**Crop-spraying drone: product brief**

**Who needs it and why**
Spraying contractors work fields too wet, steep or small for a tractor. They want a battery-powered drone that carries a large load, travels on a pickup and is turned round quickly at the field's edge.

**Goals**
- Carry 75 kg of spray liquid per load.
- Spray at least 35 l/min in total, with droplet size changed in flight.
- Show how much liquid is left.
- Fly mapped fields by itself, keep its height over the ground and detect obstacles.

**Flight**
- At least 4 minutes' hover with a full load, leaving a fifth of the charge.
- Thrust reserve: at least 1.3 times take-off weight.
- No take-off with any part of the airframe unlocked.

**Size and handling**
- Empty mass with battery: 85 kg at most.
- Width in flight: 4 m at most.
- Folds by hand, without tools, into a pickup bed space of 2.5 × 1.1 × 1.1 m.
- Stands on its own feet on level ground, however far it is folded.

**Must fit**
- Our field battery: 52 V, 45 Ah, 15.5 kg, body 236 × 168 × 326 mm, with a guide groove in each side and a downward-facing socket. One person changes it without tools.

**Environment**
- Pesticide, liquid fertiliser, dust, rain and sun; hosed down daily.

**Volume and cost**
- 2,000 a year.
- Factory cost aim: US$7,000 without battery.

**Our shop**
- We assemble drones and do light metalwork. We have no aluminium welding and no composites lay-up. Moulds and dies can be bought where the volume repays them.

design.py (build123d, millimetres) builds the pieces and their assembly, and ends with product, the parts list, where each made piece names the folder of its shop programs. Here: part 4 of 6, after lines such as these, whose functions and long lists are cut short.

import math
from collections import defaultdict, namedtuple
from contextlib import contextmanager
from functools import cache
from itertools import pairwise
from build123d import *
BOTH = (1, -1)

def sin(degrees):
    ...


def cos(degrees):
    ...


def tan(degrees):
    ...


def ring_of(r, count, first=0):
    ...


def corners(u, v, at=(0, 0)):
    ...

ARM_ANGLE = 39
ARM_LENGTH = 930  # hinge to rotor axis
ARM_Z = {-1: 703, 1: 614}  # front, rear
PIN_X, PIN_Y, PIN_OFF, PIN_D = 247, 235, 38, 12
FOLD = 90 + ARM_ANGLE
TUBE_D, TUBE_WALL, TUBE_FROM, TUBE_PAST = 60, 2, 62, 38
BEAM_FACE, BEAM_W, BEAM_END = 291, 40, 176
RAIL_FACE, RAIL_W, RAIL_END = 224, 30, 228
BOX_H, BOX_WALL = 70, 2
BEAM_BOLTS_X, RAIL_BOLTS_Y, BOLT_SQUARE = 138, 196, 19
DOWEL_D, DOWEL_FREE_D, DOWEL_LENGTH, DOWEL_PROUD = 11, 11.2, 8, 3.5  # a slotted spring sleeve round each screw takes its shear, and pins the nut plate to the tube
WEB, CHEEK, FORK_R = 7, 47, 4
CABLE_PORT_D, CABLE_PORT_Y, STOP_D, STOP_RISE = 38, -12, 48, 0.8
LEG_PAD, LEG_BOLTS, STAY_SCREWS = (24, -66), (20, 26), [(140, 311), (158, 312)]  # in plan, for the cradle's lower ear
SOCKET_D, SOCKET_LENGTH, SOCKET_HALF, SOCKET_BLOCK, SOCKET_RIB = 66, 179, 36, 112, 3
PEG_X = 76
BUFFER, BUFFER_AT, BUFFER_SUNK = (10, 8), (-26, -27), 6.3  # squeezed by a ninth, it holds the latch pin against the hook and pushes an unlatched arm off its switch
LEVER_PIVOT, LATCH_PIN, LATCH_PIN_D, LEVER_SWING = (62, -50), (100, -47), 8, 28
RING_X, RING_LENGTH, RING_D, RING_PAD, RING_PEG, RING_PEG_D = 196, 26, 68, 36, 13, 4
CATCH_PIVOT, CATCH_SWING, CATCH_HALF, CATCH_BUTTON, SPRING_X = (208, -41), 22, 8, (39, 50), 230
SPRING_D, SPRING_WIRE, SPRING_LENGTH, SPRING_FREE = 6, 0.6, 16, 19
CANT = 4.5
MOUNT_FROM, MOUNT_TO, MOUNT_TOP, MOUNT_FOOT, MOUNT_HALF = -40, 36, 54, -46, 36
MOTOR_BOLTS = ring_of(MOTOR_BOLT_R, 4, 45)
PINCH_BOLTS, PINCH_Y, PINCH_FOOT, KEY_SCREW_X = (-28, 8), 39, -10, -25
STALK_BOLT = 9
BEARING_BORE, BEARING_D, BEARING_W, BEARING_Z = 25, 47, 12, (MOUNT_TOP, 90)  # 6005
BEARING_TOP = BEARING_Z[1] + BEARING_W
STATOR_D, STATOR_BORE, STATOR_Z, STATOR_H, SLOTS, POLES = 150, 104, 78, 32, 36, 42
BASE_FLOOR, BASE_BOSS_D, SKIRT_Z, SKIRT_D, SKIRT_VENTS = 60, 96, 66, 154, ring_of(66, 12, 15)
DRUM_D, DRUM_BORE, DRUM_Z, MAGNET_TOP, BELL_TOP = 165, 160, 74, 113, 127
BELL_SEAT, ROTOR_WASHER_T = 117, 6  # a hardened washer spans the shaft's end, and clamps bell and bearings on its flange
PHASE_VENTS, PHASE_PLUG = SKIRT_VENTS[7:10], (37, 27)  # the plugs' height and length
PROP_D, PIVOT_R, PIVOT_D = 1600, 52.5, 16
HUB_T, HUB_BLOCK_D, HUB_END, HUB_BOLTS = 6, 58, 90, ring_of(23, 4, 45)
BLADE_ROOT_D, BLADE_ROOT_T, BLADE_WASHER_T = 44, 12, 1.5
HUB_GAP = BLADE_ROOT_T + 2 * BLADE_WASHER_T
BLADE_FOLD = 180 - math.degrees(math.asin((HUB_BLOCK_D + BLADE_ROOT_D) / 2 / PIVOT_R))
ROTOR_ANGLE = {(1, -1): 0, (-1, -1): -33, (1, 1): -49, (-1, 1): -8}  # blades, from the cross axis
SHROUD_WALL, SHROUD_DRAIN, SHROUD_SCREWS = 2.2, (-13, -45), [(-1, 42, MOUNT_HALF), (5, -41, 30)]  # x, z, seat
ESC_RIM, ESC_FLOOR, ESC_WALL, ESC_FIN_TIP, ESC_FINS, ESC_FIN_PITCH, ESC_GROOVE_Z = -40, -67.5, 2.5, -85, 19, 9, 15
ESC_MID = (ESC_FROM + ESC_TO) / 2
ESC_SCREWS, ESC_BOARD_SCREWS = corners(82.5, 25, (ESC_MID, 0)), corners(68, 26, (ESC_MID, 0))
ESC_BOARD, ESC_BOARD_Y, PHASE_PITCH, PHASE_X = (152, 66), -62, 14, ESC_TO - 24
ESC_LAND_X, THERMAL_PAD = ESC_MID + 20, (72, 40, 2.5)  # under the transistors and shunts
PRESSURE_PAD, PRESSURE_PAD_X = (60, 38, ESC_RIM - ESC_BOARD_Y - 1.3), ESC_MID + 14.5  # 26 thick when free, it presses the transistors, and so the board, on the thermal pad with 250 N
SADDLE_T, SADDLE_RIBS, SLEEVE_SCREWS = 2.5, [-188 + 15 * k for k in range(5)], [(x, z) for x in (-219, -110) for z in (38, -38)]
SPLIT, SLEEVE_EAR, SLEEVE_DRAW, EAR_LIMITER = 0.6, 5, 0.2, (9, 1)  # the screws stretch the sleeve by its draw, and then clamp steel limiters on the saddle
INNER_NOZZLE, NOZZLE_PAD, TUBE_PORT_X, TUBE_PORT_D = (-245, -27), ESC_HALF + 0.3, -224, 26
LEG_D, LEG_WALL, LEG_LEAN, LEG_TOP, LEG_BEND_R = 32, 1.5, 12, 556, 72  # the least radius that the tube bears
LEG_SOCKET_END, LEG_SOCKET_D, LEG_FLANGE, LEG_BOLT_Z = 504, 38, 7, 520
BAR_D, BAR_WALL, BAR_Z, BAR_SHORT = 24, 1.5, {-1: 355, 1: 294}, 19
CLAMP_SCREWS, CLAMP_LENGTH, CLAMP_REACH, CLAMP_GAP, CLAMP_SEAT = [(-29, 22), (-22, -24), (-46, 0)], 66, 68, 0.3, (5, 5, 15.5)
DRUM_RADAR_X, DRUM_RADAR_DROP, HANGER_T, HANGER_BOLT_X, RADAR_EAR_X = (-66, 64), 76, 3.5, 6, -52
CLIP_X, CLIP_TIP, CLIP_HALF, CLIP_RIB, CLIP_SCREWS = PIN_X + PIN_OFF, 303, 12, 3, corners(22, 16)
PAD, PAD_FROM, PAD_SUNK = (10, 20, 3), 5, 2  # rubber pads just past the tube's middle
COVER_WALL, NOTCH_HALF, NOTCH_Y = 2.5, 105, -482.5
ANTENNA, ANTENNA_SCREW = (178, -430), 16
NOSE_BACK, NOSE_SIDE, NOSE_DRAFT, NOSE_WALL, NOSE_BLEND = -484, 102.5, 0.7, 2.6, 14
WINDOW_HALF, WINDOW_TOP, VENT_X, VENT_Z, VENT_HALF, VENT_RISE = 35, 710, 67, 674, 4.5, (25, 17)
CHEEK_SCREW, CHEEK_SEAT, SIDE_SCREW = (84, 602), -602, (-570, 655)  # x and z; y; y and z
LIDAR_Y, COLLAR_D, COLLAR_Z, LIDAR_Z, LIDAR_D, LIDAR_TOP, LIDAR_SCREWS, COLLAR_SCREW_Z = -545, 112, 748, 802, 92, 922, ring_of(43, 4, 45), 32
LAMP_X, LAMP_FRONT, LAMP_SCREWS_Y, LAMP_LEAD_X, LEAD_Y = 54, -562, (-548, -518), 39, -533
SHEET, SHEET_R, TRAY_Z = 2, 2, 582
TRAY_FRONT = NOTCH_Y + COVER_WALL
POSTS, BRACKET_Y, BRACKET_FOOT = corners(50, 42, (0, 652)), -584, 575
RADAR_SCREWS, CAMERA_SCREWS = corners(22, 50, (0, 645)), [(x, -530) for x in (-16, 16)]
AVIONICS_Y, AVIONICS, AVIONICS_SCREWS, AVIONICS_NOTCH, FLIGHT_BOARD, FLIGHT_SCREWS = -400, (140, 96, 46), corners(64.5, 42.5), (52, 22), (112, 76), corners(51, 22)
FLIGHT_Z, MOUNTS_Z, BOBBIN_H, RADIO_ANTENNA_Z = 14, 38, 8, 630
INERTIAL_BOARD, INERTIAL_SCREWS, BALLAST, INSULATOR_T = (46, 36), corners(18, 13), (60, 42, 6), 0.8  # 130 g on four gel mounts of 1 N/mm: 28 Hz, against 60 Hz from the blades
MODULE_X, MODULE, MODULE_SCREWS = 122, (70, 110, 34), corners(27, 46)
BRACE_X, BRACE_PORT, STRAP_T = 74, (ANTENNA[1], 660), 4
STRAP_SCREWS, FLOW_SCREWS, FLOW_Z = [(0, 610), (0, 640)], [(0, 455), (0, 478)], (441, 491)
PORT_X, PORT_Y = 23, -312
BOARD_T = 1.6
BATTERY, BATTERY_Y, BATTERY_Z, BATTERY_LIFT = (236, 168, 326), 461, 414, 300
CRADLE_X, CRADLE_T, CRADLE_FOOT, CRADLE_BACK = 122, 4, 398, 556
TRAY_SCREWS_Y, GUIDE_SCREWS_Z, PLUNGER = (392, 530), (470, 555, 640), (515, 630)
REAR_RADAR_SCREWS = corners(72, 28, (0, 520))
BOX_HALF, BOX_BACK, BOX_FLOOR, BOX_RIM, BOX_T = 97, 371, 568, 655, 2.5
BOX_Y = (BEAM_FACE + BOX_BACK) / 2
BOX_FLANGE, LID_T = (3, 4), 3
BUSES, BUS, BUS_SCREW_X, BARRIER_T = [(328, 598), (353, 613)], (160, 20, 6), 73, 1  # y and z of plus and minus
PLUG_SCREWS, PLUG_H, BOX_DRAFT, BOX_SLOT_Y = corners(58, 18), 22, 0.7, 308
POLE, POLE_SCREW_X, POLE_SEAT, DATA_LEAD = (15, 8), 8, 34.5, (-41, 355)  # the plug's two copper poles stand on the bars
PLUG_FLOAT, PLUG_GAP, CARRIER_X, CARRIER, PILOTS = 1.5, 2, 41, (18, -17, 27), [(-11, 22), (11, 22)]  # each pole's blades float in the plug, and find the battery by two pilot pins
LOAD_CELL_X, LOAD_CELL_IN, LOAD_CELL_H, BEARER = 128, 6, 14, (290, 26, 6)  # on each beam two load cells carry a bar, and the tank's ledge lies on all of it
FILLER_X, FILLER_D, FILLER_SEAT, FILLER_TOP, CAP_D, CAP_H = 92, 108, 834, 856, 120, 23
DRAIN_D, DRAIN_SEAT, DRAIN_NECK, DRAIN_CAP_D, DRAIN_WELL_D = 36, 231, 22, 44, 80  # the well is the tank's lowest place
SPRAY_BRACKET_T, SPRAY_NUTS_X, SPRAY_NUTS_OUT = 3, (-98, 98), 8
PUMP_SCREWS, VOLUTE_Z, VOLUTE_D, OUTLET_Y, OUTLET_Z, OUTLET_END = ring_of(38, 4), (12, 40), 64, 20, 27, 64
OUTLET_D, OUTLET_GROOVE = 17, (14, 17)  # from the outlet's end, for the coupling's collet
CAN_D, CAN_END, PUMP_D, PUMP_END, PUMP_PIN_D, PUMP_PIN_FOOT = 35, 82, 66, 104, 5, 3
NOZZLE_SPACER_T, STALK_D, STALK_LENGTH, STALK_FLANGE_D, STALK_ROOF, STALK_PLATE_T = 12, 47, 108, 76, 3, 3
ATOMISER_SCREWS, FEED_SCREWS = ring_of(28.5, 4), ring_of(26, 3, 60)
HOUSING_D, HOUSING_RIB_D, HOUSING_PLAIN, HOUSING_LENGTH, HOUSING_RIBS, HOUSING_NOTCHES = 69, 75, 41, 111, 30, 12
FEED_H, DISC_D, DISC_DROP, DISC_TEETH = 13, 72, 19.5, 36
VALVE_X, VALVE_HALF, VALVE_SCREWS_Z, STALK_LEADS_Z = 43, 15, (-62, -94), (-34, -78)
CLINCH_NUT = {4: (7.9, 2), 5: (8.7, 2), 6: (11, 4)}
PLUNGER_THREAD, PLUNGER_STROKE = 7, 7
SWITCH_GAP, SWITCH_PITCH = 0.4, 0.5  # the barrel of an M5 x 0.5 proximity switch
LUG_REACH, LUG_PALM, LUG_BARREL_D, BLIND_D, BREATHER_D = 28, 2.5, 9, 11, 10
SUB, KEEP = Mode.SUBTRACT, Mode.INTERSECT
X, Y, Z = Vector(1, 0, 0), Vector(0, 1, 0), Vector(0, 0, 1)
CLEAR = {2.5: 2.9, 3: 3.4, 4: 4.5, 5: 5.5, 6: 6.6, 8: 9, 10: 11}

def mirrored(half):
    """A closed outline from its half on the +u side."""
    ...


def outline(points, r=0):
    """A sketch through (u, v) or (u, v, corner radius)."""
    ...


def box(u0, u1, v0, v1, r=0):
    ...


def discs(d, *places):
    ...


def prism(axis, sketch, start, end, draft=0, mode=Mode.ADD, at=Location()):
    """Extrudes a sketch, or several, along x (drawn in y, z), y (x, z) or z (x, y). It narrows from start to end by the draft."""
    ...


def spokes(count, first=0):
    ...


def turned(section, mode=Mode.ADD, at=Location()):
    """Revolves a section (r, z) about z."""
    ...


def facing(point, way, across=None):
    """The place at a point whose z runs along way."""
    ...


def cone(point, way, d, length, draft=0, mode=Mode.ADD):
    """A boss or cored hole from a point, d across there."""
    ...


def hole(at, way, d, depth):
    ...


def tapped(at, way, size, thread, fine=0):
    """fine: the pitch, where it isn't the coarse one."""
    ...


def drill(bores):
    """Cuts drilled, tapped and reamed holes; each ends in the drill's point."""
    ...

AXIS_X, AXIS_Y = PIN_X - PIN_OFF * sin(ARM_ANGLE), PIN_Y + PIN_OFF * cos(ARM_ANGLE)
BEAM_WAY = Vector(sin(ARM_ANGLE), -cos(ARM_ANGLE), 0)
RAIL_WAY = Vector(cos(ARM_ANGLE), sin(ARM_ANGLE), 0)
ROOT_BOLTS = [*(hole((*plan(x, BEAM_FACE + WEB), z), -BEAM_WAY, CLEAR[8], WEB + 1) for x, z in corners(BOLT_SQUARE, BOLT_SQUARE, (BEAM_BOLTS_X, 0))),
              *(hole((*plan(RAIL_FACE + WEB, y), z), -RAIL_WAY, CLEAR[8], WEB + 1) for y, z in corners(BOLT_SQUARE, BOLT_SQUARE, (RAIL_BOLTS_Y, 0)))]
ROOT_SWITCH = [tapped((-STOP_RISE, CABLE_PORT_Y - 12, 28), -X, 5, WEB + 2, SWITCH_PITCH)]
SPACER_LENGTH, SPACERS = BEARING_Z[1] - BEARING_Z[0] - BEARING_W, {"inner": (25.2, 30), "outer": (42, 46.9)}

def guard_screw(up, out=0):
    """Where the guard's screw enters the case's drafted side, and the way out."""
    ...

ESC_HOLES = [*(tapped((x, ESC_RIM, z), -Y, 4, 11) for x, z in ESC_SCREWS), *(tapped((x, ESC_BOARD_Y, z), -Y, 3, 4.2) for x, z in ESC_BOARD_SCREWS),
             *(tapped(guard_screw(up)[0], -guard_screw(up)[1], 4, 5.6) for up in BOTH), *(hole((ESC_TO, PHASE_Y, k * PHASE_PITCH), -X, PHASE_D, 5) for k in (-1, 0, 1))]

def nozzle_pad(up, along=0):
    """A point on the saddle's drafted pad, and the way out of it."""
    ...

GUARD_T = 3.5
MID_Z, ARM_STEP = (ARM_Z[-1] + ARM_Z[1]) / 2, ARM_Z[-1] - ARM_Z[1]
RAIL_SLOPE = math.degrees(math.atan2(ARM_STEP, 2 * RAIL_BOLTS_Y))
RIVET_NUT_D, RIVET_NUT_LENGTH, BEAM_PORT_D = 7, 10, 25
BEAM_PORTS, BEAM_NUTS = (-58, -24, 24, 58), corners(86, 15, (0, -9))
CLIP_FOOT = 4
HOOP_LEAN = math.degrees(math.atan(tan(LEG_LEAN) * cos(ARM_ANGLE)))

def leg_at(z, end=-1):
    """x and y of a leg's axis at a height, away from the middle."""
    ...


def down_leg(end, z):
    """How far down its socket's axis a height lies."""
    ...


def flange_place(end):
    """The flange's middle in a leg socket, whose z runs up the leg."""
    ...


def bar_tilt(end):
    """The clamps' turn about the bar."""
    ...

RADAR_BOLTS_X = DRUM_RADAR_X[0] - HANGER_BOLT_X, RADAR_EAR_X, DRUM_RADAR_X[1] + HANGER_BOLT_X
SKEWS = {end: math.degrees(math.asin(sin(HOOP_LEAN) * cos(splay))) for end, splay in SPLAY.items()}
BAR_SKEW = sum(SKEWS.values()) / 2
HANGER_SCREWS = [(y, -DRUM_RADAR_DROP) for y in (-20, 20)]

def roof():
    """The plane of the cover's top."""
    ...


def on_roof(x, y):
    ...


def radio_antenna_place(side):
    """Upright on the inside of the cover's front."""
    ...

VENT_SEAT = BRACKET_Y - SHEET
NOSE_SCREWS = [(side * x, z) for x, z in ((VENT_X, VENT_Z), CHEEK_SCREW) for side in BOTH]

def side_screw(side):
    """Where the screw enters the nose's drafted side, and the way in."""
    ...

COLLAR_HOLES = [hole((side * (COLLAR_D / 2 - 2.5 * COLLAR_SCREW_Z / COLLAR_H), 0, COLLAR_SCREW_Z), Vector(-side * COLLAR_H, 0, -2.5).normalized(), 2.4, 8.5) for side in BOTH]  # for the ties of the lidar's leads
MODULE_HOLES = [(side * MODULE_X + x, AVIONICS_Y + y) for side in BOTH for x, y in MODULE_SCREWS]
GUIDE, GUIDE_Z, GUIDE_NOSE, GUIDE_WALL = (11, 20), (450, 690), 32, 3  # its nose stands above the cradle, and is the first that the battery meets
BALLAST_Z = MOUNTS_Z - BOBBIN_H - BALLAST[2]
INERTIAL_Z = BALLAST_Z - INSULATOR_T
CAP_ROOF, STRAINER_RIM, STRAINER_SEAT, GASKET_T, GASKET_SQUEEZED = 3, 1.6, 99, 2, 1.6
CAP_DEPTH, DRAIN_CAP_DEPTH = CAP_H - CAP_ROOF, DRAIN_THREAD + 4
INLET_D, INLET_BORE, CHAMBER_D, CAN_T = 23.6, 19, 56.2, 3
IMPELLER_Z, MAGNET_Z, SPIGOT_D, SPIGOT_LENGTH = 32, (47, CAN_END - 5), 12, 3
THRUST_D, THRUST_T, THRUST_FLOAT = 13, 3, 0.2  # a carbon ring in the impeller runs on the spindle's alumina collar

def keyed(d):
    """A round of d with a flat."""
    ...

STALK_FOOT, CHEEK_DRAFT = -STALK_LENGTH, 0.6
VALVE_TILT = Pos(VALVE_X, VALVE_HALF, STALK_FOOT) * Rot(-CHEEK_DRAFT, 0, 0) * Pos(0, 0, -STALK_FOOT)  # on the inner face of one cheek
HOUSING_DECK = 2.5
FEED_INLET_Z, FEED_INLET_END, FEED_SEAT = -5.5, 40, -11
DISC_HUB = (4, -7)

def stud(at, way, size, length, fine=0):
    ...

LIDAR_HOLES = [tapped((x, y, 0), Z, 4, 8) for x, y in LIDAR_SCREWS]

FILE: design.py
@cache
def make_lidar():
    top = LIDAR_TOP - LIDAR_Z
    with BuildPart() as p:
        turned([(0, 0), (51, 0), (51, 5), (LIDAR_D / 2, 14), (LIDAR_D / 2, top, LIDAR_D / 2 - 0.1), (0, top)])
        drill(LIDAR_HOLES)
    return p.part


ANTENNA_HOLES = [tapped((side * ANTENNA_SCREW, 0, 0), Z, 4, 8) for side in BOTH]


@cache
def make_antenna():
    with BuildPart() as p:
        turned([(0, 0), (33, 0), (32, 27, 3), (26.5, 31), (24.5, 64, 5), (0, 65)])
        drill(ANTENNA_HOLES)
    return p.part


FRONT_RADAR_HOLES = [tapped((x, VENT_SEAT, z), -Y, 4, 9) for x, z in RADAR_SCREWS]


@cache
def make_front_radar():
    with BuildPart() as p:
        prism("y", box(-WINDOW_HALF + 0.5, WINDOW_HALF - 0.5, 566, WINDOW_TOP - 0.5, 1), VENT_SEAT, -625)
        drill(FRONT_RADAR_HOLES)
    return p.part


REAR_RADAR_HOLES = [tapped((x, CRADLE_BACK + CRADLE_T, z), Y, 4, 9) for x, z in REAR_RADAR_SCREWS]


@cache
def make_rear_radar():
    with BuildPart() as p:
        prism("y", box(-82, 82, 480, 560, 8), CRADLE_BACK + CRADLE_T, CRADLE_BACK + 28, 8)
        drill(REAR_RADAR_HOLES)
    return p.part


DRUM_RADAR_HOLES = [tapped((x, y, 0), X * way, 4, 9) for x, way in zip(DRUM_RADAR_X, BOTH) for y, _ in HANGER_SCREWS]


@cache
def make_drum_radar():
    x0, x1 = DRUM_RADAR_X
    with BuildPart() as p:
        turned([(0, x0), (50, x0), (50, x0 + 6), (48.5, x0 + 7), (48.5, x0 + 10), (50, x0 + 11), (50, x0 + 24), (45, x0 + 33), (45, x1, 2), (0, x1)], at=facing((0, 0, 0), X))
        prism("x", box(-10, 10, 45, DRUM_RADAR_DROP), RADAR_EAR_X - 2, RADAR_EAR_X + 2)  # its base has an ear round the bar
        prism("x", discs(BAR_D + 7.3, (0, DRUM_RADAR_DROP)), RADAR_EAR_X - 5, RADAR_EAR_X + 5)
        prism("x", discs(BAR_D + 0.2, (0, DRUM_RADAR_DROP)), RADAR_EAR_X - 5, RADAR_EAR_X + 5, mode=SUB)
        about_x = [facing((0, 0, 0), X) * turn for turn in spokes(8, 22.5)]
        prism("z", box(46.5, 52, -4, 4), x0 + 12.5, x0 + 21, mode=SUB, at=about_x)  # slots in its base ring, with the cover's screws
        prism("z", discs(4.4, (47.6, 0)), x0 + 12.5, x0 + 15, at=about_x)
        drill([*DRUM_RADAR_HOLES, hole((RADAR_EAR_X, -16, DRUM_RADAR_DROP), Y, CLEAR[4], 33)])
    return p.part


LAMP_HOLES = [tapped((0, y, BRACKET_FOOT), -Z, 4, 8) for y in LAMP_SCREWS_Y]
LAMP_Z = 551


@cache
def make_lamp():
    with BuildPart() as p:
        prism("y", box(-22, 22, 526, BRACKET_FOOT, 4), LAMP_FRONT + 2, -506)
        drill(LAMP_HOLES)
    return p.part


@cache
def make_lamp_lens():
    with BuildPart() as p:
        prism("y", box(-16, 16, LAMP_Z - 18, LAMP_Z + 18, 4), LAMP_FRONT + 2, LAMP_FRONT)
        for x, z in corners(6, 6, (0, LAMP_Z)):
            turned([(0, 0), (5.6, 0), (5.4, 4, 3.5), (0, 4)], at=facing((x, LAMP_FRONT, z), -Y))
    return p.part


CAMERA_HOLES = [tapped((x, y, BRACKET_FOOT), -Z, 4, 8) for x, y in CAMERA_SCREWS]


@cache
def make_camera():
    with BuildPart() as p:
        prism("x", outline([(-546, BRACKET_FOOT), (-546, 545), (-556, 541), (-552, 514), (-510, 520), (-510, BRACKET_FOOT)]), -30, 30)
        cone((0, -550, 528), (0, -cos(8), -sin(8)), 24, 10, 10)
        cone((0, -550 - 10 * cos(8), 528 - 10 * sin(8)), (0, cos(8), sin(8)), 13, 2, 30, SUB)
        drill(CAMERA_HOLES)
    return p.part


MODULE_THREADS = [tapped((x, y, 0), Z, 4, 8) for x, y in MODULE_SCREWS]


@cache
def make_module():
    w, d, h = MODULE[0] / 2, MODULE[1] / 2, MODULE[2]
    with BuildPart() as p:
        prism("z", box(-w, w, -d, d, 4), 0, h - 6)
        prism("z", [box(x - 1, x + 1, -d + 5, d - 5) for x in range(-30, 31, 6)], h - 6, h)
        drill(MODULE_THREADS)
    return p.part


FLOW_HOLES = [tapped((x, -BEAM_FACE, z), -Y, 4, 8) for x, z in FLOW_SCREWS]
FLOW_PORTS = FLOW_Z[0] - 6, FLOW_Z[1] + 26


@cache
def make_flowmeter():
    with BuildPart() as p:
        prism("y", box(-38, 38, *FLOW_Z, 5), -BEAM_FACE, -330)
        prism("y", box(-25, 25, FLOW_Z[0] + 4, FLOW_Z[1] - 2, 2), -330, -336, 10)
        for side in BOTH:
            cone((side * PORT_X, PORT_Y, FLOW_PORTS[0]), Z, 24, 8)
            cone((side * PORT_X, PORT_Y, FLOW_PORTS[0]), -Z, 19.6, 8)  # ferrule, with its crimp
            cone((side * PORT_X, PORT_Y, FLOW_PORTS[0] - 5), -Z, 21, 3)
            prism("z", outline([(side * PORT_X + x, PORT_Y + y) for x, y in ring_of(15, 12)]), FLOW_Z[1], FLOW_PORTS[1])
            prism("z", discs(18, (side * PORT_X, PORT_Y)), FLOW_PORTS[0] - 8, FLOW_Z[1], mode=SUB)
            prism("z", discs(9, *((side * PORT_X + x, PORT_Y) for x in (-6, 6))), FLOW_Z[1], FLOW_PORTS[1], mode=SUB)  # an outlet for each atomiser
        drill(FLOW_HOLES)
    return p.part


PLUG_HOLES = [tapped((x, y, 0), Z, 4, 9) for x, y in PLUG_SCREWS]
BLADES, BLADE_H, PILOT = [box(x - 1, x + 1, -15, 15) for x in range(-15, 16, 6)], 18, (6, 27)
PLUG_TOP = BOX_RIM + LID_T + PLUG_H
POLE_SCREWS = [(side * POLE_SCREW_X, y, z + BUS[2] + POLE_SEAT) for y, z in BUSES for side in BOTH]

def carrier_body(room=0, mode=Mode.ADD, at=Location()):
    """With the flange that keeps it in the plug."""
    half, front, back = CARRIER
    for out, top in ((room, 0), (room + 3.5, -2)):
        prism("z", box(-half - out, half + out, front - out, back + out, 2), -8, top, mode=mode, at=at)


@cache
def make_blade_carrier():
    d, high = PILOT
    with BuildPart() as p:
        carrier_body()
        prism("z", BLADES, 0, BLADE_H)
        for x, y in PILOTS:
            turned([(0, 0), (d / 2, 0), (d / 2, high - 6), (0.8, high), (0, high)], at=Pos(x, y))
    return p.part


@cache
def make_battery_plug():
    """Its poles are screwed to the bars from above, once the lid is on."""
    lid = Pos(0, -BOX_Y, -BOX_RIM - LID_T)
    with BuildPart() as p:
        prism("z", box(-70, 70, -28, 38, 4), 0, PLUG_H)
        carrier_body(PLUG_FLOAT, SUB, [Pos(side * CARRIER_X, 0, PLUG_H) for side in BOTH])
        for y, z in BUSES:
            prism("z", box(-POLE[0], POLE[0], y - POLE[1], y + POLE[1], 2), z + BUS[2], BOX_RIM + LID_T, at=lid)
        for x, y, seat in POLE_SCREWS:
            prism("z", discs(BLIND_D + 4.5, (x, y)), PLUG_TOP - 2, PLUG_TOP, mode=SUB, at=lid)
            prism("z", discs(BLIND_D, (x, y)), seat, PLUG_TOP, mode=SUB, at=lid)
            prism("z", discs(CLEAR[6], (x, y)), seat - POLE_SEAT, seat, mode=SUB, at=lid)
        drill(PLUG_HOLES)
    return p.part


@cache
def make_battery():
    w, d, top = BATTERY[0] / 2, BATTERY[1] / 2, BATTERY_Z + BATTERY[2]
    with BuildPart() as p:
        prism("z", box(-w, w, BATTERY_Y - d, BATTERY_Y + d, 12), BATTERY_Z, top)
        prism("z", box(-80, 80, BOX_Y - 32, BATTERY_Y, 8), PLUG_TOP + PLUG_GAP, top)  # head with the socket
        sockets = [Pos(side * CARRIER_X, BOX_Y, PLUG_TOP) for side in BOTH]
        prism("z", BLADES, 0, BLADE_H + 2, mode=SUB, at=sockets)
        prism("z", discs(PILOT[0] + 0.3, *PILOTS), 0, PILOT[1] + 2, mode=SUB, at=sockets)
        prism("y", outline(mirrored([(80, top), (66, top + 44, 12)])) - outline(mirrored([(62, top), (54, top + 28, 6)])), BATTERY_Y - 12, BATTERY_Y + 12)  # handle
        prism("y", [box(x - 5, x + 5, BATTERY_Z + 170, top - 20, 3) for x in range(-90, 91, 20)], BATTERY_Y + d, BATTERY_Y + d - 3, mode=SUB)
        cone((0, BOX_Y + 20, top), Z, 20, 3)  # main switch
        for side in BOTH:
            half = GUIDE[1] / 2 + 0.3  # the groove for a guide has a flared mouth
            groove = [(BATTERY_Y + y, z) for y, z in mirrored([(half + GUIDE_NOSE / 2, BATTERY_Z), (half, BATTERY_Z + GUIDE_NOSE), (half, top)])]
            prism("x", outline(groove), side * (CRADLE_X - GUIDE[0] - 0.4), side * CRADLE_X, mode=SUB)
            cone((side * w, *PLUNGER), -X * side, 5.5, 8, mode=SUB)
    return p.part


PUMP_SEAT, PUMP_PLUG = VOLUTE_Z[1] + CAN_T, (105, -9, 80)


@cache
def make_pump_stator():
    with BuildPart() as p:
        turned([(0, PUMP_SEAT), (PUMP_D / 2, PUMP_SEAT), (PUMP_D / 2, PUMP_END, 4), (0, PUMP_END)])
        prism("z", [discs(10, *PUMP_SCREWS), box(-38, 38, -4, 4), box(-4, 4, -38, 38)], PUMP_SEAT, PUMP_SEAT + 4)
        cone((25, *PUMP_PLUG[1:]), X, 8, 62)  # lead and plug
        prism("z", [discs(5, at) for at in ring_of(PUMP_D / 2 + 0.5, 6, 15)], PUMP_END - 16, PUMP_END - 5)  # lugs of its end cap
        prism("x", box(PUMP_PLUG[1] - 11, PUMP_PLUG[1] + 11, PUMP_PLUG[2] - 7, PUMP_PLUG[2] + 7, 2), PUMP_PLUG[0] - 23, PUMP_PLUG[0])
        cone((0, 0, PUMP_SEAT), Z, CAN_D + 1.2, CAN_END + 8 - PUMP_SEAT, mode=SUB)
        prism("z", discs(CLEAR[4], *PUMP_SCREWS), PUMP_SEAT, PUMP_SEAT + 4, mode=SUB)
    return p.part


@cache
def make_pump_rotor():
    with BuildPart() as p:
        turned([(PUMP_PIN_D / 2 + 0.03, MAGNET_Z[0]), (14.8, MAGNET_Z[0]), (14.8, MAGNET_Z[1]), (PUMP_PIN_D / 2 + 0.03, MAGNET_Z[1])])
        prism("z", keyed(SPIGOT_D), MAGNET_Z[0], MAGNET_Z[0] + SPIGOT_LENGTH + 0.5, mode=SUB)
    return p.part


@cache
def make_pump_pin():
    with BuildPart() as p:
        cone((0, 0, PUMP_PIN_FOOT), Z, PUMP_PIN_D, CAN_END + 4.6 - PUMP_PIN_FOOT)  # it stands on the spider
        cone((0, 0, IMPELLER_Z - THRUST_T - THRUST_FLOAT), -Z, THRUST_D, THRUST_T)  # thrust collar
    return p.part


@cache
def make_thrust_ring():
    with BuildPart() as p:
        prism("z", keyed(THRUST_D) - discs(PUMP_PIN_D + 0.1), IMPELLER_Z, IMPELLER_Z - THRUST_T)
        prism("z", box(0, THRUST_D, -0.4, 0.4), IMPELLER_Z - THRUST_T, IMPELLER_Z - THRUST_T + 0.5, mode=SUB, at=spokes(3, 60))  # grooves that wet its face
    return p.part


@cache
def make_hose_coupling():
    with BuildPart() as p:
        prism("z", outline(ring_of(13.5, 12)), -18, 7)
        bore, barb = OUTLET_D / 2 + 0.03, OUTLET_D / 2 - 0.45
        turned([(0, -18), (bore + 0.2, -18), (barb, -OUTLET_GROOVE[0] - 0.7), (barb, -OUTLET_GROOVE[0] - 0.1), (bore, -OUTLET_GROOVE[0] - 0.1), (bore, 0), (6.5, 0), (6.5, 7), (0, 7)], SUB)
        turned([(bore + 1, -18), (bore + 2, -18), (bore + 2, -7), (bore + 1, -7)], SUB)  # room for the collet's fingers
        prism("z", box(barb - 1, bore + 1.5, -0.5, 0.5), -18, -7, mode=SUB, at=spokes(6))
    return p.part


MOTOR_FOOT = HOUSING_DECK - HOUSING_LENGTH
ATOMISER_HOLES = [*(tapped((x, y, 0), -Z, 3, 7) for x, y in ATOMISER_SCREWS), *(tapped((x, y, MOTOR_FOOT), Z, 3, 6) for x, y in FEED_SCREWS)]
SPINDLE_SHOULDER = MOTOR_FOOT - DISC_DROP + DISC_HUB[0]
SPINDLE_THREAD = stud((0, 0, MOTOR_FOOT - DISC_DROP + DISC_HUB[1] + 0.5), -Z, 5, 6)


@cache
def make_atomiser_stator():
    with BuildPart() as p:
        turned([(0, 0), (31.8, 0), (31.8, -10), (23, -12), (23, MOTOR_FOOT + 11), (33, MOTOR_FOOT + 9), (33, MOTOR_FOOT), (4.03, MOTOR_FOOT), (4.03, -80), (15.3, -80), (15.3, -40), (0, -40)])
        drill(ATOMISER_HOLES)
    return p.part


@cache
def make_atomiser_rotor():
    with BuildPart() as p:
        turned([(0, -40.1), (15, -40.1), (15, -79.9), (4, -79.9), (4, SPINDLE_SHOULDER), (0, SPINDLE_SHOULDER)])
        prism("z", keyed(6), SPINDLE_SHOULDER, SPINDLE_THREAD.at.Z)
        cone(SPINDLE_THREAD.at, -Z, 5, SPINDLE_THREAD.depth)
    return p.part


VALVE_HOLES = [tapped((0, 0, z), -Y, 3, 7) for z in VALVE_SCREWS_Z]
VALVE_PORTS, VALVE_PORT_X, VALVE_KNOBS_Z = (-44, -112), 5, (-55, -101)


@cache
def make_valve():
    with BuildPart() as p:
        prism("y", box(-9, 14, -100, -56, 3), 0, 2 - 2 * VALVE_HALF)
        cone((VALVE_PORT_X, 1 - VALVE_HALF, VALVE_PORTS[0]), -Z, 13, VALVE_PORTS[0] - VALVE_PORTS[1])
        turned([(0, 0), (12, 0), (12, 10), (8, 11), (8, 16), (0, 17)], at=facing((14, 1 - VALVE_HALF, -78), X))  # coil
        for z in VALVE_KNOBS_Z:  # plug and bleed screw
            turned([(0, 0), (4, 0), (4, 12), (7.5, 12), (7.5, 21, 1.5), (0, 21)], at=facing((VALVE_PORT_X + 4, 1 - VALVE_HALF, z), X))
        cone((VALVE_PORT_X, 1 - VALVE_HALF, VALVE_PORTS[0]), -Z, 7, VALVE_PORTS[0] - VALVE_PORTS[1], mode=SUB)
        drill(VALVE_HOLES)
    return p.part


ELBOW_X, ELBOW_TOP = 6, 24


@cache
def make_elbow():
    with BuildPart() as p:
        cone((-7, 0, 0), X, 6.03, 7)
        prism("y", box(0, ELBOW_X + 5, -5, 5, 1), -5, 5)
        cone((ELBOW_X, 0, 0), Z, 9, ELBOW_TOP)
        cone((-7, 0, 0), X, 4.5, 7 + ELBOW_X, mode=SUB)
        cone((ELBOW_X, 0, -2), Z, 5.5, ELBOW_TOP + 2, mode=SUB)
    return p.part


@cache
def make_vent():
    with BuildPart() as p:
        turned([(0, -CAP_ROOF - 3), (5.5, -CAP_ROOF - 3), (6.6, -CAP_ROOF), (6.02, -CAP_ROOF), (6.02, 0), (15, 0), (14, 5), (0, 6)])
    return p.part


def screw_cap(neck, d, depth, ribs):
    """Open end at z = 0."""
    with BuildPart() as p:
        turned([(neck / 2, 0), (neck / 2 + 3.2, 0), (neck / 2 + 2.7, depth + CAP_ROOF, 2), (0, depth + CAP_ROOF), (0, depth), (neck / 2, depth)])
        prism("z", box(neck / 2 + 1, d / 2, -1.4, 1.4), 0, depth - 1, 1, at=spokes(ribs))
    return p.part


@cache
def make_tank_cap():
    with BuildPart() as p:
        add(screw_cap(FILLER_D, CAP_D, CAP_DEPTH, 20))
        prism("z", box(22, CAP_D / 2 - 8, -2, 2, 1), CAP_H, CAP_H + 6, 2, at=spokes(4, 45))  # lugs for the hand
        cone((0, 0, CAP_DEPTH), Z, 12, CAP_ROOF, mode=SUB)  # seat of the vent
    return p.part


@cache
def make_drain_cap():
    return screw_cap(DRAIN_D, DRAIN_CAP_D + 1, DRAIN_CAP_DEPTH, 12)


@cache
def make_weld_neck(bore, d, flange, length, seat=0):
    with BuildPart() as p:
        turned([(bore / 2, 0), (flange / 2, 0), (flange / 2, 2.4), (d / 2, 2.4), (d / 2, length), (bore / 2, length)])
        if seat:  # for the strainer, clear of the gasket
            cone((0, 0, length), -Z, seat, STRAINER_RIM, mode=SUB)
    return p.part


# ======================================================================== assembly

PLACES, BODIES, JOINS, STEPS = defaultdict(list), defaultdict(list), [], [[]]
CORNERS = {"front right": (1, -1), "front left": (-1, -1), "rear left": (-1, 1), "rear right": (1, 1)}
FLIP = Rot(180, 0, 0)
JOINTS, STOPS, DRIVES, SPRINGS, BUMPERS = [], [], [], [], []


def hand_of(side):
    return "right" if side > 0 else "left"


def way_of(place, way=Z):
    return (place * Pos(way)).position - place.position


def point_of(place, *point):
    return (place * Pos(*point)).position


def listed(vector):
    return [round(v, 4) + 0.0 for v in vector]


def copy(piece, place, body="frame"):
    PLACES[piece].append(place)
    BODIES[body].append(f"{piece}-{len(PLACES[piece])}")
    return BODIES[body][-1]


def step(names, way, travel):
    STEPS[-1].append({"put": names, "from": listed(way), "travel": travel})


def put(piece, place, way, travel=60, body="frame", **joins):
    """Places a copy and notes its step; joins: kind=copy or copies."""
    name = copy(piece, place, body)
    step([name], way, travel)
    JOINS.extend([name, other, kind] for kind, others in joins.items() for other in ([others] if isinstance(others, str) else others))
    return name


def fasten(piece, place, seats, way, travel=30, body="frame"):
    """Screws or nuts on these seats of a place, their heads along way."""
    names = [copy(piece, place * facing(seat, way), body) for seat in seats]
    step(names, way_of(place, Vector(way)), travel)
    return names


def slip_in(piece, place, seats, way, travel, aside, body="frame"):
    """Screws that come from the side and then go in; aside gives that side for a seat."""
    for seat in seats:
        STEPS[-1].append({"put": [copy(piece, place * facing(seat, way), body)], "path": [listed(way_of(place, way) * travel), listed(way_of(place, aside(Vector(seat))))]})


def set_nuts(piece, place, seats, way, into, kind="press", body="frame"):
    JOINS.extend([name, into, kind] for name in fasten(piece, place, seats, way, 14, body))


@contextmanager
def group(name, way, travel, last=None):
    """last: a short move across, with which it comes home."""
    STEPS.append([])
    yield
    steps = STEPS.pop()
    STEPS[-1].append({"group": name, "steps": steps})
    if last is None:
        step(["@" + name], way, travel)
    else:
        STEPS[-1].append({"put": ["@" + name], "path": [listed(last), listed(way * travel)]})


def hinge(name, on, place, axis=Z, **words):
    JOINTS.append({"name": name, "type": "hinge", "on": on, "moves": name, "at": listed(place.position), "axis": listed(way_of(place, axis)), **words})


def arm_frames(corner):
    """Its hand; the hinge upright and as the folding side has it; the motor upright and as the controller's side has it."""
    sx, sy = CORNERS[corner]
    side = -sx * sy
    upright = Pos(sx * AXIS_X, sy * AXIS_Y, ARM_Z[sy]) * Rot(0, 0, math.degrees(math.atan2(sy * sin(ARM_ANGLE), sx * cos(ARM_ANGLE))))
    motor = upright * Pos(ARM_LENGTH, 0, 0) * Rot(-side * CANT, 0, 0)
    return side, upright, upright if side > 0 else upright * FLIP, motor, motor if side > 0 else motor * FLIP


def rotor_turn(corner):
    sx, sy = CORNERS[corner]
    return ROTOR_ANGLE[sx, sy] - math.degrees(math.atan2(sy * sin(ARM_ANGLE), sx * cos(ARM_ANGLE)))


def parked(corner, inward):
    """Joint values that lay both blades side by side along the arm."""
    fold = 86 if inward else -86
    turn = (90 - rotor_turn(corner)) % 360
    return {f"{corner} rotor": round(turn * -arm_frames(corner)[0] % 360, 1), f"{corner} blade 1": fold, f"{corner} blade 2": -fold}


ROOTS, CLIPS, LATCHES = {}, {}, {}


def pin_nut_plate(at, way, tube):
    plate = put("Nut plate", at, way, 70)
    seats = [(x, y, DOWEL_LENGTH - DOWEL_PROUD - BOX_WALL) for x, y in corners(BOLT_SQUARE, BOLT_SQUARE)]
    JOINS.extend([name, other, "press"] for name in fasten("Dowel sleeve", at, seats, -Z, 14) for other in (tube, plate))


def build_frame():
    for end in BOTH:
        at = Pos(0, end * (BEAM_FACE - BEAM_W / 2), ARM_Z[end]) * Rot(0, 0, 90 + end * 90)
        beam = put("Cross beam", at, Z, 100)
        for side in BOTH:
            pin_nut_plate(at * facing((side * BEAM_BOLTS_X, BOX_WALL - BEAM_W / 2, 0), Y, X), way_of(at, X * side), beam)
        set_nuts("Rivet nut", at, [(x, RIVET_NUT_LENGTH - BEAM_W / 2, z) for x, z in BEAM_NUTS], -Y, beam, "crimp")
        if end < 0:
            set_nuts("Port grommet", at, [(x, -BEAM_W / 2, 0) for x in BEAM_PORTS], -Y, beam)
        set_nuts("Rivet nut", at, [(side * LOAD_CELL_X, LOAD_CELL_IN, BOX_H / 2 - RIVET_NUT_LENGTH) for side in BOTH], Z, beam, "crimp")
        if end > 0:
            set_nuts("Rivet nut", at, [(x, -SPRAY_NUTS_OUT, RIVET_NUT_LENGTH - BOX_H / 2) for x in SPRAY_NUTS_X], -Z, beam, "crimp")
    for corner, (_, sy) in CORNERS.items():
        at = arm_frames(corner)[2]
        with group(f"{corner} root", Y * sy, 120):
            ROOTS[corner] = put("Hinge root", at, Z)
            put("Arm switch", at * facing(ROOT_SWITCH[0].at + X * (STOP_RISE - SWITCH_GAP), -X), way_of(at, -X), 20)
            set_nuts("Root grommet", at, [(-WEB, CABLE_PORT_Y, 0)], -X, ROOTS[corner])
        fasten("Screw M8x20", at, [b.at for b in ROOT_BOLTS[:4]], BEAM_WAY)
    for side in BOTH:
        middle = Pos(side * (RAIL_FACE - RAIL_W / 2), 0, MID_Z)
        with group(f"rail {side}", -X * side, 20):
            rail = put("Side rail", middle * Rot(-RAIL_SLOPE, 0, 0), Z)
            for end in BOTH:
                pin_nut_plate(middle * facing((side * (RAIL_W / 2 - BOX_WALL), end * RAIL_BOLTS_Y, -end * ARM_STEP / 2), -X * side, Y), Vector(0, cos(RAIL_SLOPE), -sin(RAIL_SLOPE)) * end, rail)
            set_nuts("Rivet nut", middle, [(side * (RAIL_W / 2 - RIVET_NUT_LENGTH), y, z) for y, z in CLIP_SCREWS], X * side, rail, "crimp")
    for corner in CORNERS:
        fasten("Screw M8x20", arm_frames(corner)[2], [b.at for b in ROOT_BOLTS[4:]], RAIL_WAY)
    for side in BOTH:
        at = Pos(side * RAIL_FACE, 0, MID_Z) * Rot(0, 0, 90 - side * 90)
        with group(f"clip {side}", X * side, 60):
            CLIPS[side] = put("Arm clip", at, X * side)
            for level, up in corners(ARM_STEP / 2, 1):
                pad = at * facing((CLIP_X - RAIL_FACE + PAD_FROM, 0, level + up * (TUBE_D / 2 + PAD_SUNK)), -Z * up, X)
                put("Clip pad", pad, -Z * up, 10, glue=CLIPS[side])
        fasten("Screw M5x12", at, [(CLIP_FOOT + 0.1, y, z) for y, z in CLIP_SCREWS], X)


def build_gear():
    for side in BOTH:
        sockets = []
        with group(f"hoop {side}", -Z, 60):
            put(f"Landing hoop {hand_of(side)}", Plane((side * leg_at(LEG_D / 2)[0], 0, LEG_D / 2), x_dir=Y, z_dir=(cos(HOOP_LEAN), 0, side * sin(HOOP_LEAN))).location, Z)
            for corner, (sx, sy) in CORNERS.items():
                if sx == side:
                    hand, upright = arm_frames(corner)[:2]
                    at = upright * Pos(LEG_PAD[0], hand * LEG_PAD[1], -CHEEK) * flange_place(sy).inverse()
                    put("Rear leg socket" if sy > 0 else "Front leg socket", at, way_of(at), 70)
                    sockets.append((at, sy))
        for at, end in sockets:
            slip_in("Screw M6x16", at * flange_place(end), [(x, y, -LEG_FLANGE) for x, y in corners(*LEG_BOLTS)], -Z, 45, lambda seat: Y * seat.Y * 3)
            fasten("Screw M5x45", at, [(0, LEG_SOCKET_D / 2 + 0.17, -down_leg(end, LEG_BOLT_Z))], Y, 50)
            fasten("Locknut M5", at, [(0, -LEG_SOCKET_D / 2 - 0.17, -down_leg(end, LEG_BOLT_Z))], -Y, 12)
    for end in BOTH:
        x, y = leg_at(BAR_Z[end], end)
        plumb = Pos(0, end * y, BAR_Z[end])
        at, askew = plumb * Rot(bar_tilt(end), 0, 0), SKEWS[end] - BAR_SKEW
        if end < 0:
            put("Front crossbar", at, -Y)
        else:
            with group("rear crossbar", Y, 120):
                put("Rear crossbar", at, Y)
                put("Drum radar", plumb * Pos(0, 0, -DRUM_RADAR_DROP), -X, 200)
                for face, way in zip(DRUM_RADAR_X, (-1, 1)):
                    hanger = plumb * Pos(face, 0, 0) * Rot(0, 0, 90 - way * 90)
                    put("Radar hanger", hanger, X * way, 200)
                    fasten("Screw M4x12", hanger, [(HANGER_T, y, z) for y, z in HANGER_SCREWS], X)
                fasten("Screw M4x40", plumb, [(u, -BAR_D / 2 - 3.65, 0) for u in RADAR_BOLTS_X], -Y, 45)
                fasten("Locknut M4", plumb, [(u, BAR_D / 2 + 3.65, 0) for u in RADAR_BOLTS_X], Y, 12)
        for side in BOTH:
            slide = -CLAMP_SCREWS[2][0] * tan(askew)  # along the leg, until its screw meets the bar's hole
            clamp = at * Pos(side * x, 0, 0) * Rot(0, 0, 90 - side * 90) * Rot(0, -askew, 0) * Pos(-slide * tan(BAR_SKEW), 0, slide)
            for piece, way in (("Bar clamp left", Y), ("Bar clamp right", -Y)):
                put(piece, clamp, way_of(clamp, way), 40)
            for screw, first, last in (("Screw M4x16", 0, 2), ("Screw M4x40", 2, 3)):
                seats = list(zip(CLAMP_SCREWS, CLAMP_SEAT))[first:last]
                fasten(screw, clamp, [(u, -side * seat, v) for (u, v), seat in seats], -Y * side, 45)
                fasten("Locknut M4", clamp, [(u, side * seat, v) for (u, v), seat in seats], Y * side, 14)


def build_controller(corner, at, tube):
    arm, inward, side = f"{corner} arm", way_of(at, Y), arm_frames(corner)[0]
    with group(f"{corner} controller", -inward, 60):
        case = put("Controller case", at, Z, body=arm)
        set_nuts("Lead grommet", at, [b.at - X * 0.1 for b in ESC_HOLES[-3:]], X, case, body=arm)
        put("Thermal pad", at * facing((ESC_LAND_X, ESC_BOARD_Y - 2, 0), Y, X), inward, 40, arm, glue=case)  # tacky; the board squeezes it by a fifth
        put("Controller board", at * facing((ESC_MID, ESC_BOARD_Y, 0), Y, X), inward, 40, arm)
        fasten("Screw M3x5", at, [(x, ESC_BOARD_Y + BOARD_T, z) for x, z in ESC_BOARD_SCREWS], Y, body=arm)
        with group(f"{corner} saddle", inward, 40):
            saddle = put("Controller saddle", at, inward, 40, arm, clamp=tube)
            put("Saddle seal", at * facing((TUBE_PORT_X, ESC_RIM, 0), -Y, X * side), -inward, 24, arm, press=saddle)
            put("Pressure pad", at * facing((PRESSURE_PAD_X, ESC_RIM, 0), -Y, X), -inward, 14, arm, glue=saddle)
        fasten("Screw M4x12", at, [(x, ESC_RIM + SADDLE_T, z) for x, z in ESC_SCREWS], Y, body=arm)
        put("Controller guard", at, -inward, 60, arm)
        for up in BOTH:
            seat, way = guard_screw(up, GUARD_T)
            fasten("Screw M4x8", at, [seat], way, body=arm)
    put("Arm sleeve", at, inward, 50, arm, clamp=tube)
    fasten("Ear limiter", at, [(x, SPLIT + SLEEVE_EAR, z) for x, z in SLEEVE_SCREWS], Y, body=arm)
    fasten("Screw M4x16", at, [(x, SPLIT + SLEEVE_EAR + EAR_LIMITER[1], z) for x, z in SLEEVE_SCREWS], Y, body=arm)


def build_motor(corner, at):
    arm, rotor, up, side = f"{corner} arm", f"{corner} rotor", way_of(at), arm_frames(corner)[0]
    spun = at * Rot(0, 0, rotor_turn(corner))
    with group(f"{corner} motor", up, 40):
        base = put("Motor base", at, up, body=arm)
        stator = put("Stator", at * Pos(0, 0, STATOR_Z), up, 40, arm, glue=base)
        inner = []
        for z in BEARING_Z[::-1]:
            rings = [copy("Bearing outer ring", at * Pos(0, 0, z), arm), copy("Bearing inner ring", at * Pos(0, 0, z), rotor)]
            step(rings, -up, 60)
            JOINS.append([rings[0], base, "glue"])  # an H7 seat with retaining compound, since the base grows more than the ring when hot
            inner.append(rings[1])
            if z > BEARING_Z[0]:
                put("Outer spacer", at * Pos(0, 0, z - SPACER_LENGTH), -up, 50, arm)
                put("Inner spacer", at * Pos(0, 0, z - SPACER_LENGTH), -up, 50, rotor)
        shaft = put("Motor shaft", at, -up, 80, rotor, press=inner)
        with group(f"{corner} bell", up, 60):  # pressed on at the bench, with the shaft's flange on the anvil
            bell = put("Rotor bell", spun, up, body=rotor, press=shaft)
            magnets = put("Magnet ring", spun * Pos(0, 0, MAGNET_TOP - STATOR_H - 4), -up, 45, rotor, glue=bell)
        put("Rotor washer", at * Pos(0, 0, BELL_SEAT), up, 20, rotor)
        fasten("Screw M10x25", at, [(0, 0, BELL_SEAT + ROTOR_WASHER_T)], Z, 40, rotor)
    fasten("Screw M6x16", at, [(x, y, BASE_FLOOR) for x, y in MOTOR_BOLTS], Z, 90, arm)
    hinge(rotor, arm, at * Pos(0, 0, BEARING_TOP), -Z * side)
    DRIVES.append({"joint": rotor, "by": [stator, magnets], "rated": 27, "peak": 40, "speed": 14400})


def build_propeller(corner):
    side, _, _, motor, _ = arm_frames(corner)
    rotor, at = f"{corner} rotor", motor * Rot(0, 0, rotor_turn(corner)) * Pos(0, 0, BELL_TOP)
    up, pivots, blades = way_of(at), [at * Rot(0, 0, 180 * k) * Pos(PIVOT_R, 0, 0) for k in range(2)], []
    with group(f"{corner} propeller", up, 40):
        plate = put("Hub plate", at, up, body=rotor)
        for k, pivot in enumerate(pivots, 1):
            put("Pivot sleeve", pivot, -up, 60, rotor, press=plate)
            put("Blade washer", pivot * Pos(0, 0, HUB_T), up, 50, rotor)
            blade = put("Blade cw" if side > 0 else "Blade ccw", pivot * Pos(0, 0, HUB_T + HUB_GAP / 2), up, 50, f"{corner} blade {k}")
            washer = put("Blade washer", pivot * Pos(0, 0, HUB_T + HUB_GAP - BLADE_WASHER_T), up, 30, rotor)
            hinge(f"{corner} blade {k}", rotor, pivot, range=[-round(BLADE_FOLD, 1), round(BLADE_FOLD, 1)], holds_by=[washer, blade])
            blades.append(blade)
        block = put("Hub block", at * Pos(0, 0, HUB_T), up, 30, rotor)
        put("Hub plate", at * Pos(0, 0, HUB_T + HUB_GAP), up, 35, rotor)
        for pivot in pivots:
            put("Large washer", pivot * Pos(0, 0, 2 * HUB_T + HUB_GAP), up, 30, rotor)
            fasten("Locknut M10", pivot, [(0, 0, 2 * HUB_T + HUB_GAP + 2.5)], Z, 30, rotor)
    fasten("Screw M6x40", at, [(x, y, 2 * HUB_T + HUB_GAP) for x, y in HUB_BOLTS], Z, 50, rotor)
    STOPS.extend({"joint": f"{corner} blade {k}", "at": end * round(BLADE_FOLD, 1), "between": [blade, block]} for k, blade in enumerate(blades, 1) for end in BOTH)


def nozzle_places(corner):
    """Outer and inner stalk; their valves face each other."""
    side, _, _, motor, controller = arm_frames(corner)
    at, way = nozzle_pad(-side)
    return {"outer": motor * Pos(0, 0, MOUNT_FOOT - NOZZLE_SPACER_T) * Rot(0, 0, 180), "inner": controller * facing(at, -way, X)}

def build_atomiser(corner, which, at):
    arm, disc, up = f"{corner} arm", f"{corner} {which} disc", way_of(at)
    if which == "outer":
        put("Stalk spacer", at * Pos(0, 0, NOZZLE_SPACER_T), -up, 30, arm)
    put("Atomiser stalk", at, -up, 40, arm)
    put("Stalk plate", at * Pos(0, 0, -STALK_ROOF - STALK_PLATE_T), -up, 120, arm)
    fasten("Screw M5x25" if which == "outer" else "Screw M5x16", at, [(side * STALK_BOLT, 0, -STALK_ROOF - STALK_PLATE_T) for side in BOTH], -Z, 140, arm)
    top = at * Pos(0, 0, STALK_FOOT)
    motor, foot = top * Pos(0, 0, -HOUSING_DECK), top * Pos(0, 0, -HOUSING_LENGTH)
    with group(f"{corner} {which} atomiser", -up, 40):
        put("Atomiser housing", top, up, body=arm)
        parts = [copy("Atomiser stator", motor, arm), copy("Atomiser rotor", motor, disc)]
        step(parts, -up, 120)
        cover = put("Feed cover", foot, -up, 40, arm)
        fasten("Screw M3x16", foot, [(x, y, FEED_SEAT) for x, y in FEED_SCREWS], -Z, body=arm)
        put("Feed elbow", foot * Pos(FEED_INLET_END, 0, FEED_INLET_Z), way_of(at, X), 20, arm, weld=cover)
        put("Spray disc", foot * Pos(0, 0, -DISC_DROP), -up, 30, disc)
        fasten("Dome nut", foot, [(0, 0, DISC_HUB[1] - DISC_DROP)], -Z, 15, disc)
    slip_in("Screw M3x12", top, [(x, y, 3.5) for x, y in ATOMISER_SCREWS], Z, 32, lambda seat: Vector(seat.X, seat.Y) * 2, arm)
    put("Spray valve", at * VALVE_TILT, way_of(at, X), 40, arm)
    for z in VALVE_SCREWS_Z:
        fasten("Screw M3x8", at * VALVE_TILT, [(0, 3.7 - 2 * (z - STALK_FOOT) * tan(CHEEK_DRAFT) + 0.06, z)], Y, 12, arm)
    hinge(disc, arm, motor * Pos(0, 0, -80), -Z)
    DRIVES.append({"joint": disc, "by": parts, "rated": 0.12, "peak": 0.2, "speed": 120000})


def unlatched(corner):
    return {f"{corner} catch": CATCH_SWING, f"{corner} lever": LEVER_SWING}


def build_arm(corner):
    (sx, sy), (side, upright, at, motor, controller) = CORNERS[corner], arm_frames(corner)
    arm, lever, catch, out, beside = f"{corner} arm", f"{corner} lever", f"{corner} catch", way_of(at, X), way_of(at, -Y)
    pin = upright * Pos(0, side * PIN_OFF, 0)
    with group(arm, out, 120):
        socket = put("Arm socket", at, Z, body=arm)
        for up in BOTH:
            put("Hinge bush", pin * facing((0, 0, up * SOCKET_HALF), Z * up), Z * up, 30, arm, press=socket)
        with group(f"{corner} tube", out, 130):
            tube = put("Arm tube cw" if side > 0 else "Arm tube ccw", upright, out, 130, arm, glue=socket)
            ring = put("Catch ring", at * Pos(RING_X, 0, 0), -out, 200, arm, glue=tube)
        for up in BOTH:  # pegs, whose tips end flush with the tube's bore
            fasten("Screw M6x8", upright, [(PEG_X, 0, up * SOCKET_HALF)], Z * up, 20, arm)
            set_nuts("Ring peg", upright, [(RING_X + RING_PEG, 0, up * (RING_D / 2 - 6))], Z * up, ring, body=arm)
        BUMPERS.append([put("Hinge buffer", at * facing((BUFFER_SUNK, *BUFFER_AT), -X), -out, 20, arm, glue=socket), ROOTS[corner]])
        spring = put("Catch spring", at * facing((SPRING_X, 2 - RING_PAD, 0), -Y), beside, 20, arm)
        hook = put("Safety catch", at * Pos(*CATCH_PIVOT), beside, 30, catch)
        put("Catch pin", upright * Pos(CATCH_PIVOT[0], side * CATCH_PIVOT[1], -12), Z, 30, arm, press=ring)
        put("Motor mount", motor, out, 90, arm, clamp=tube)
        fasten("Screw M5x10", motor, [(KEY_SCREW_X, -38, 0)], -Y, body=arm)
        fasten("Screw M5x20", motor, [(x, PINCH_Y, PINCH_FOOT) for x in PINCH_BOLTS], -Z, body=arm)
        build_controller(corner, controller, tube)
        build_motor(corner, motor)
        for x, y in PHASE_VENTS:
            put("Phase connector", motor * Pos(x, side * y, PHASE_PLUG[0]), way_of(motor, Vector(x, side * y).normalized()), 40, arm)
        for which, place in nozzle_places(corner).items() if sy > 0 else ():
            build_atomiser(corner, which, place)
        for piece, way in (("Shroud left", 1), ("Shroud right", -1)):
            put(piece, motor, way_of(motor, Y * way), 100, arm)
            fasten("Screw M4x8", motor, [(x, way * (seat + 2), z) for x, z, seat in SHROUD_SCREWS], Y * way, 70, arm)
    put("Hinge pin", pin * Pos(0, 0, CHEEK), Z, 120)
    fasten("Washer M10", pin, [(0, 0, -CHEEK)], -Z, 20)
    fasten("Locknut M10", pin, [(0, 0, -CHEEK - 2)], -Z, 20)
    handle = copy("Latch lever", at * Pos(*LEVER_PIVOT), lever)
    STEPS[-1].append({"put": [handle], "path": [listed(out * -5), listed(beside * 70)]})
    put("Lever pin", upright * Pos(LEVER_PIVOT[0], side * LEVER_PIVOT[1], -45), Z, 100, press=ROOTS[corner])
    latch = put("Latch pin", upright * Pos(LATCH_PIN[0], side * LATCH_PIN[1], -14), Z, 40, arm, press=socket)
    ahead = next(c for c, v in CORNERS.items() if v == (sx, -1))
    behind = next(c for c, v in CORNERS.items() if v == (sx, 1))
    first = parked(ahead, True) | parked(behind, False) | unlatched(ahead) | ({f"{ahead} arm": FOLD} | unlatched(behind) if sy > 0 else {})
    hinge(arm, "frame", at * Pos(0, PIN_OFF, 0), range=[0, FOLD], after=first, holds_by=[handle, latch])
    hinge(lever, "frame", at * Pos(*LEVER_PIVOT), -Z, range=[0, LEVER_SWING], after={catch: CATCH_SWING}, holds_by=[hook, handle])
    hinge(catch, arm, at * Pos(*CATCH_PIVOT), range=[0, CATCH_SWING])
    STOPS.extend({"joint": joint, "at": value, "between": pair} for joint, value, pair in ((arm, 0, [socket, ROOTS[corner]]), (arm, FOLD, [tube, CLIPS[sx]]), (lever, 0, [handle, latch]), (lever, LEVER_SWING, [handle, socket]),
                                                                                             (catch, 0, [hook, handle]), (catch, CATCH_SWING, [hook, ring])))
    SPRINGS.append({"copy": spring, "from": [arm, listed(point_of(at, SPRING_X, 2 - RING_PAD, 0))], "to": [catch, listed(point_of(at, SPRING_X, 2 - RING_PAD - SPRING_LENGTH, 0))]})


WORLD = Location()


def build_front():
    floor = TRAY_Z + SHEET
    with group("front tray", -Y, 60):
        tray = put("Front tray", WORLD, Z)
        set_nuts("Clinch nut M5", WORLD, [(x, TRAY_FRONT + SHEET, z) for x, z in POSTS[1::2]], Y, tray)
        set_nuts("Clinch nut M4", WORLD, [(x, -BEAM_FACE - SHEET, z) for x, z in STRAP_SCREWS], -Y, tray)
        set_nuts("Breather", WORLD, [(0, AVIONICS_Y, TRAY_Z)], -Z, tray)
        at = Pos(0, AVIONICS_Y, floor)
        with group("avionics", Z, 160):
            case = put("Avionics case", at, Z)
            fasten("Board mount", at, [(x, y, MOUNTS_Z) for x, y in INERTIAL_SCREWS], -Z)
            put("Ballast", at * Pos(0, 0, BALLAST_Z), -Z, 50)
            fasten("Insulating washer", at, [(x, y, BALLAST_Z) for x, y in INERTIAL_SCREWS], -Z)
            put("Inertial board", at * Pos(0, 0, INERTIAL_Z) * FLIP, -Z, 40)
            fasten("Screw M3x12", at, [(x, y, INERTIAL_Z - BOARD_T) for x, y in INERTIAL_SCREWS], -Z)
            put("Flight board", at * Pos(0, 0, FLIGHT_Z) * FLIP, -Z, 40)
            fasten("Screw M3x5", at, [(x, y, FLIGHT_Z - BOARD_T) for x, y in FLIGHT_SCREWS], -Z)
            for piece in ("Front notch seal", "Rear notch seal"):
                put(piece, at, -Z, 30)
        fasten("Screw M4x8", at, [(x, y, -SHEET) for x, y in AVIONICS_SCREWS], -Z)
        for hand, module, side in (("left", "Perception computer", -1), ("right", "Radio module", 1)):
            with group(f"{hand} brace", Z, 160):
                brace = put(f"Tray brace {hand}", WORLD, Z)
                set_nuts("Clinch nut M5", WORLD, [(side * POSTS[0][0], TRAY_FRONT + 2 * SHEET, POSTS[0][1])], Y, brace)
                set_nuts("Port grommet", WORLD, [(side * (BRACE_X + SHEET), *BRACE_PORT)], X * side, brace)
            put(module, Pos(side * MODULE_X, AVIONICS_Y, floor + SHEET), Z)
        fasten("Screw M4x10", WORLD, [(x, y, TRAY_Z) for x, y in MODULE_HOLES], -Z)
    fasten("Screw M5x12", WORLD, [(x, -BEAM_FACE - 2 * SHEET, ARM_Z[-1] + z) for x, z in BEAM_NUTS], -Y)
    with group("flowmeter", -Z, 80):
        put("Flowmeter strap", Plane((0, STRAP_T - BEAM_FACE, 0), x_dir=X, z_dir=-Y).location, Y)
        put("Flowmeter", WORLD, -Y)
        fasten("Screw M4x10", WORLD, [(x, STRAP_T - BEAM_FACE, z) for x, z in FLOW_SCREWS], Y)
    fasten("Screw M4x10", WORLD, [(x, STRAP_T - BEAM_FACE, z) for x, z in STRAP_SCREWS], Y)
    with group("front cover", -Y, 280):
        cover = put("Front cover", WORLD, Z)
        for side in BOTH:
            put("Radio antenna", radio_antenna_place(side), way_of(radio_antenna_place(side)), 20, glue=cover)
            at = facing(on_roof(side * ANTENNA[0], ANTENNA[1]), roof().z_dir, X)
            put("Antenna", at, Z)
            fasten("Screw M4x8", at, [(b.at.X, 0, -COVER_WALL) for b in ANTENNA_HOLES], -Z, 12)
    fasten("Post", WORLD, [(x, NOTCH_Y, z) for x, z in POSTS], -Y)
    with group("sensors", -Y, 130):
        bracket = put("Sensor bracket", WORLD, Z)
        set_nuts("Clinch nut M4", WORLD, [(x, BRACKET_Y, z) for x, z in NOSE_SCREWS], Y, bracket)
        for seat, way in map(side_screw, BOTH):
            set_nuts("Clinch nut M4", WORLD, [seat + way * (NOSE_WALL + 0.2 + SHEET)], way, bracket)
        put("Front radar", WORLD, -Y)
        fasten("Screw M4x8", WORLD, [(x, BRACKET_Y, z) for x, z in RADAR_SCREWS], Y)
        put("Lidar collar", Pos(0, LIDAR_Y, COLLAR_Z), Z)
        for b in COLLAR_HOLES:
            fasten("Tapping screw 2.9", Pos(0, LIDAR_Y, COLLAR_Z), [b.at], -b.way, 14)
        put("Lidar", Pos(0, LIDAR_Y, LIDAR_Z), Z)
        fasten("Screw M4x60", WORLD, [(x, LIDAR_Y + y, COLLAR_Z - SHEET) for x, y in LIDAR_SCREWS], -Z, 62)
        for side in BOTH:
            step([copy("Lamp", Pos(side * LAMP_X, 0, 0)), copy("Lamp lens", Pos(side * LAMP_X, 0, 0))], -Z, 30)
        put("Camera", WORLD, -Z)
        fasten("Screw M4x8", WORLD, [(x, y, BRACKET_FOOT + SHEET) for x, y in [*CAMERA_SCREWS, *((side * LAMP_X, y) for side in BOTH for y in LAMP_SCREWS_Y)]], Z, 12)
    fasten("Screw M5x12", WORLD, [(x, VENT_SEAT, z) for x, z in POSTS], -Y)
    put("Nose", WORLD, -Y, 170)
    fasten("Screw M4x8", WORLD, [(x, VENT_SEAT - NOSE_WALL, z) for x, z in NOSE_SCREWS[:2]], -Y, 45)
    fasten("Screw M4x20", WORLD, [(x, CHEEK_SEAT, z) for x, z in NOSE_SCREWS[2:]], -Y, 45)
    for seat, way in map(side_screw, BOTH):
        fasten("Screw M4x8", WORLD, [seat - way * 0.04], -way, 20)


def build_latch(side):
    name, at = f"{'right' if side > 0 else 'left'} battery latch", facing((side * (CRADLE_X + CRADLE_T + CLINCH_NUT[6][1]), *PLUNGER), X * side)
    parts = [copy("Battery latch", at), copy("Battery latch pin", at, name)]
    step(parts, X * side, 25)
    JOINTS.append({"name": name, "type": "slide", "on": "frame", "moves": name, "at": listed(at.position), "axis": [side, 0, 0], "range": [0, PLUNGER_STROKE]})
    STOPS.extend({"joint": name, "at": value, "between": parts} for value in (0, PLUNGER_STROKE))
    LATCHES[name] = parts[1], listed(X * side * PLUNGER_STROKE)


def build_battery():
    """It drops on its plug with both latches pulled."""
    battery = put("Battery", WORLD, Z, BATTERY_LIFT, "battery")
    STEPS[-1][-1]["aside"] = dict(LATCHES.values())
    JOINTS.append({"name": "battery", "type": "slide", "on": "frame", "moves": "battery", "at": [0, BATTERY_Y, BATTERY_Z], "axis": [0, 0, 1], "range": [0, BATTERY_LIFT], "comes_out": True,
                   "after": {name: PLUNGER_STROKE for name in LATCHES}, "holds_by": ["Battery latch pin-1", battery]})
    STOPS.append({"joint": "battery", "at": 0, "between": [battery, "Battery tray-1"]})
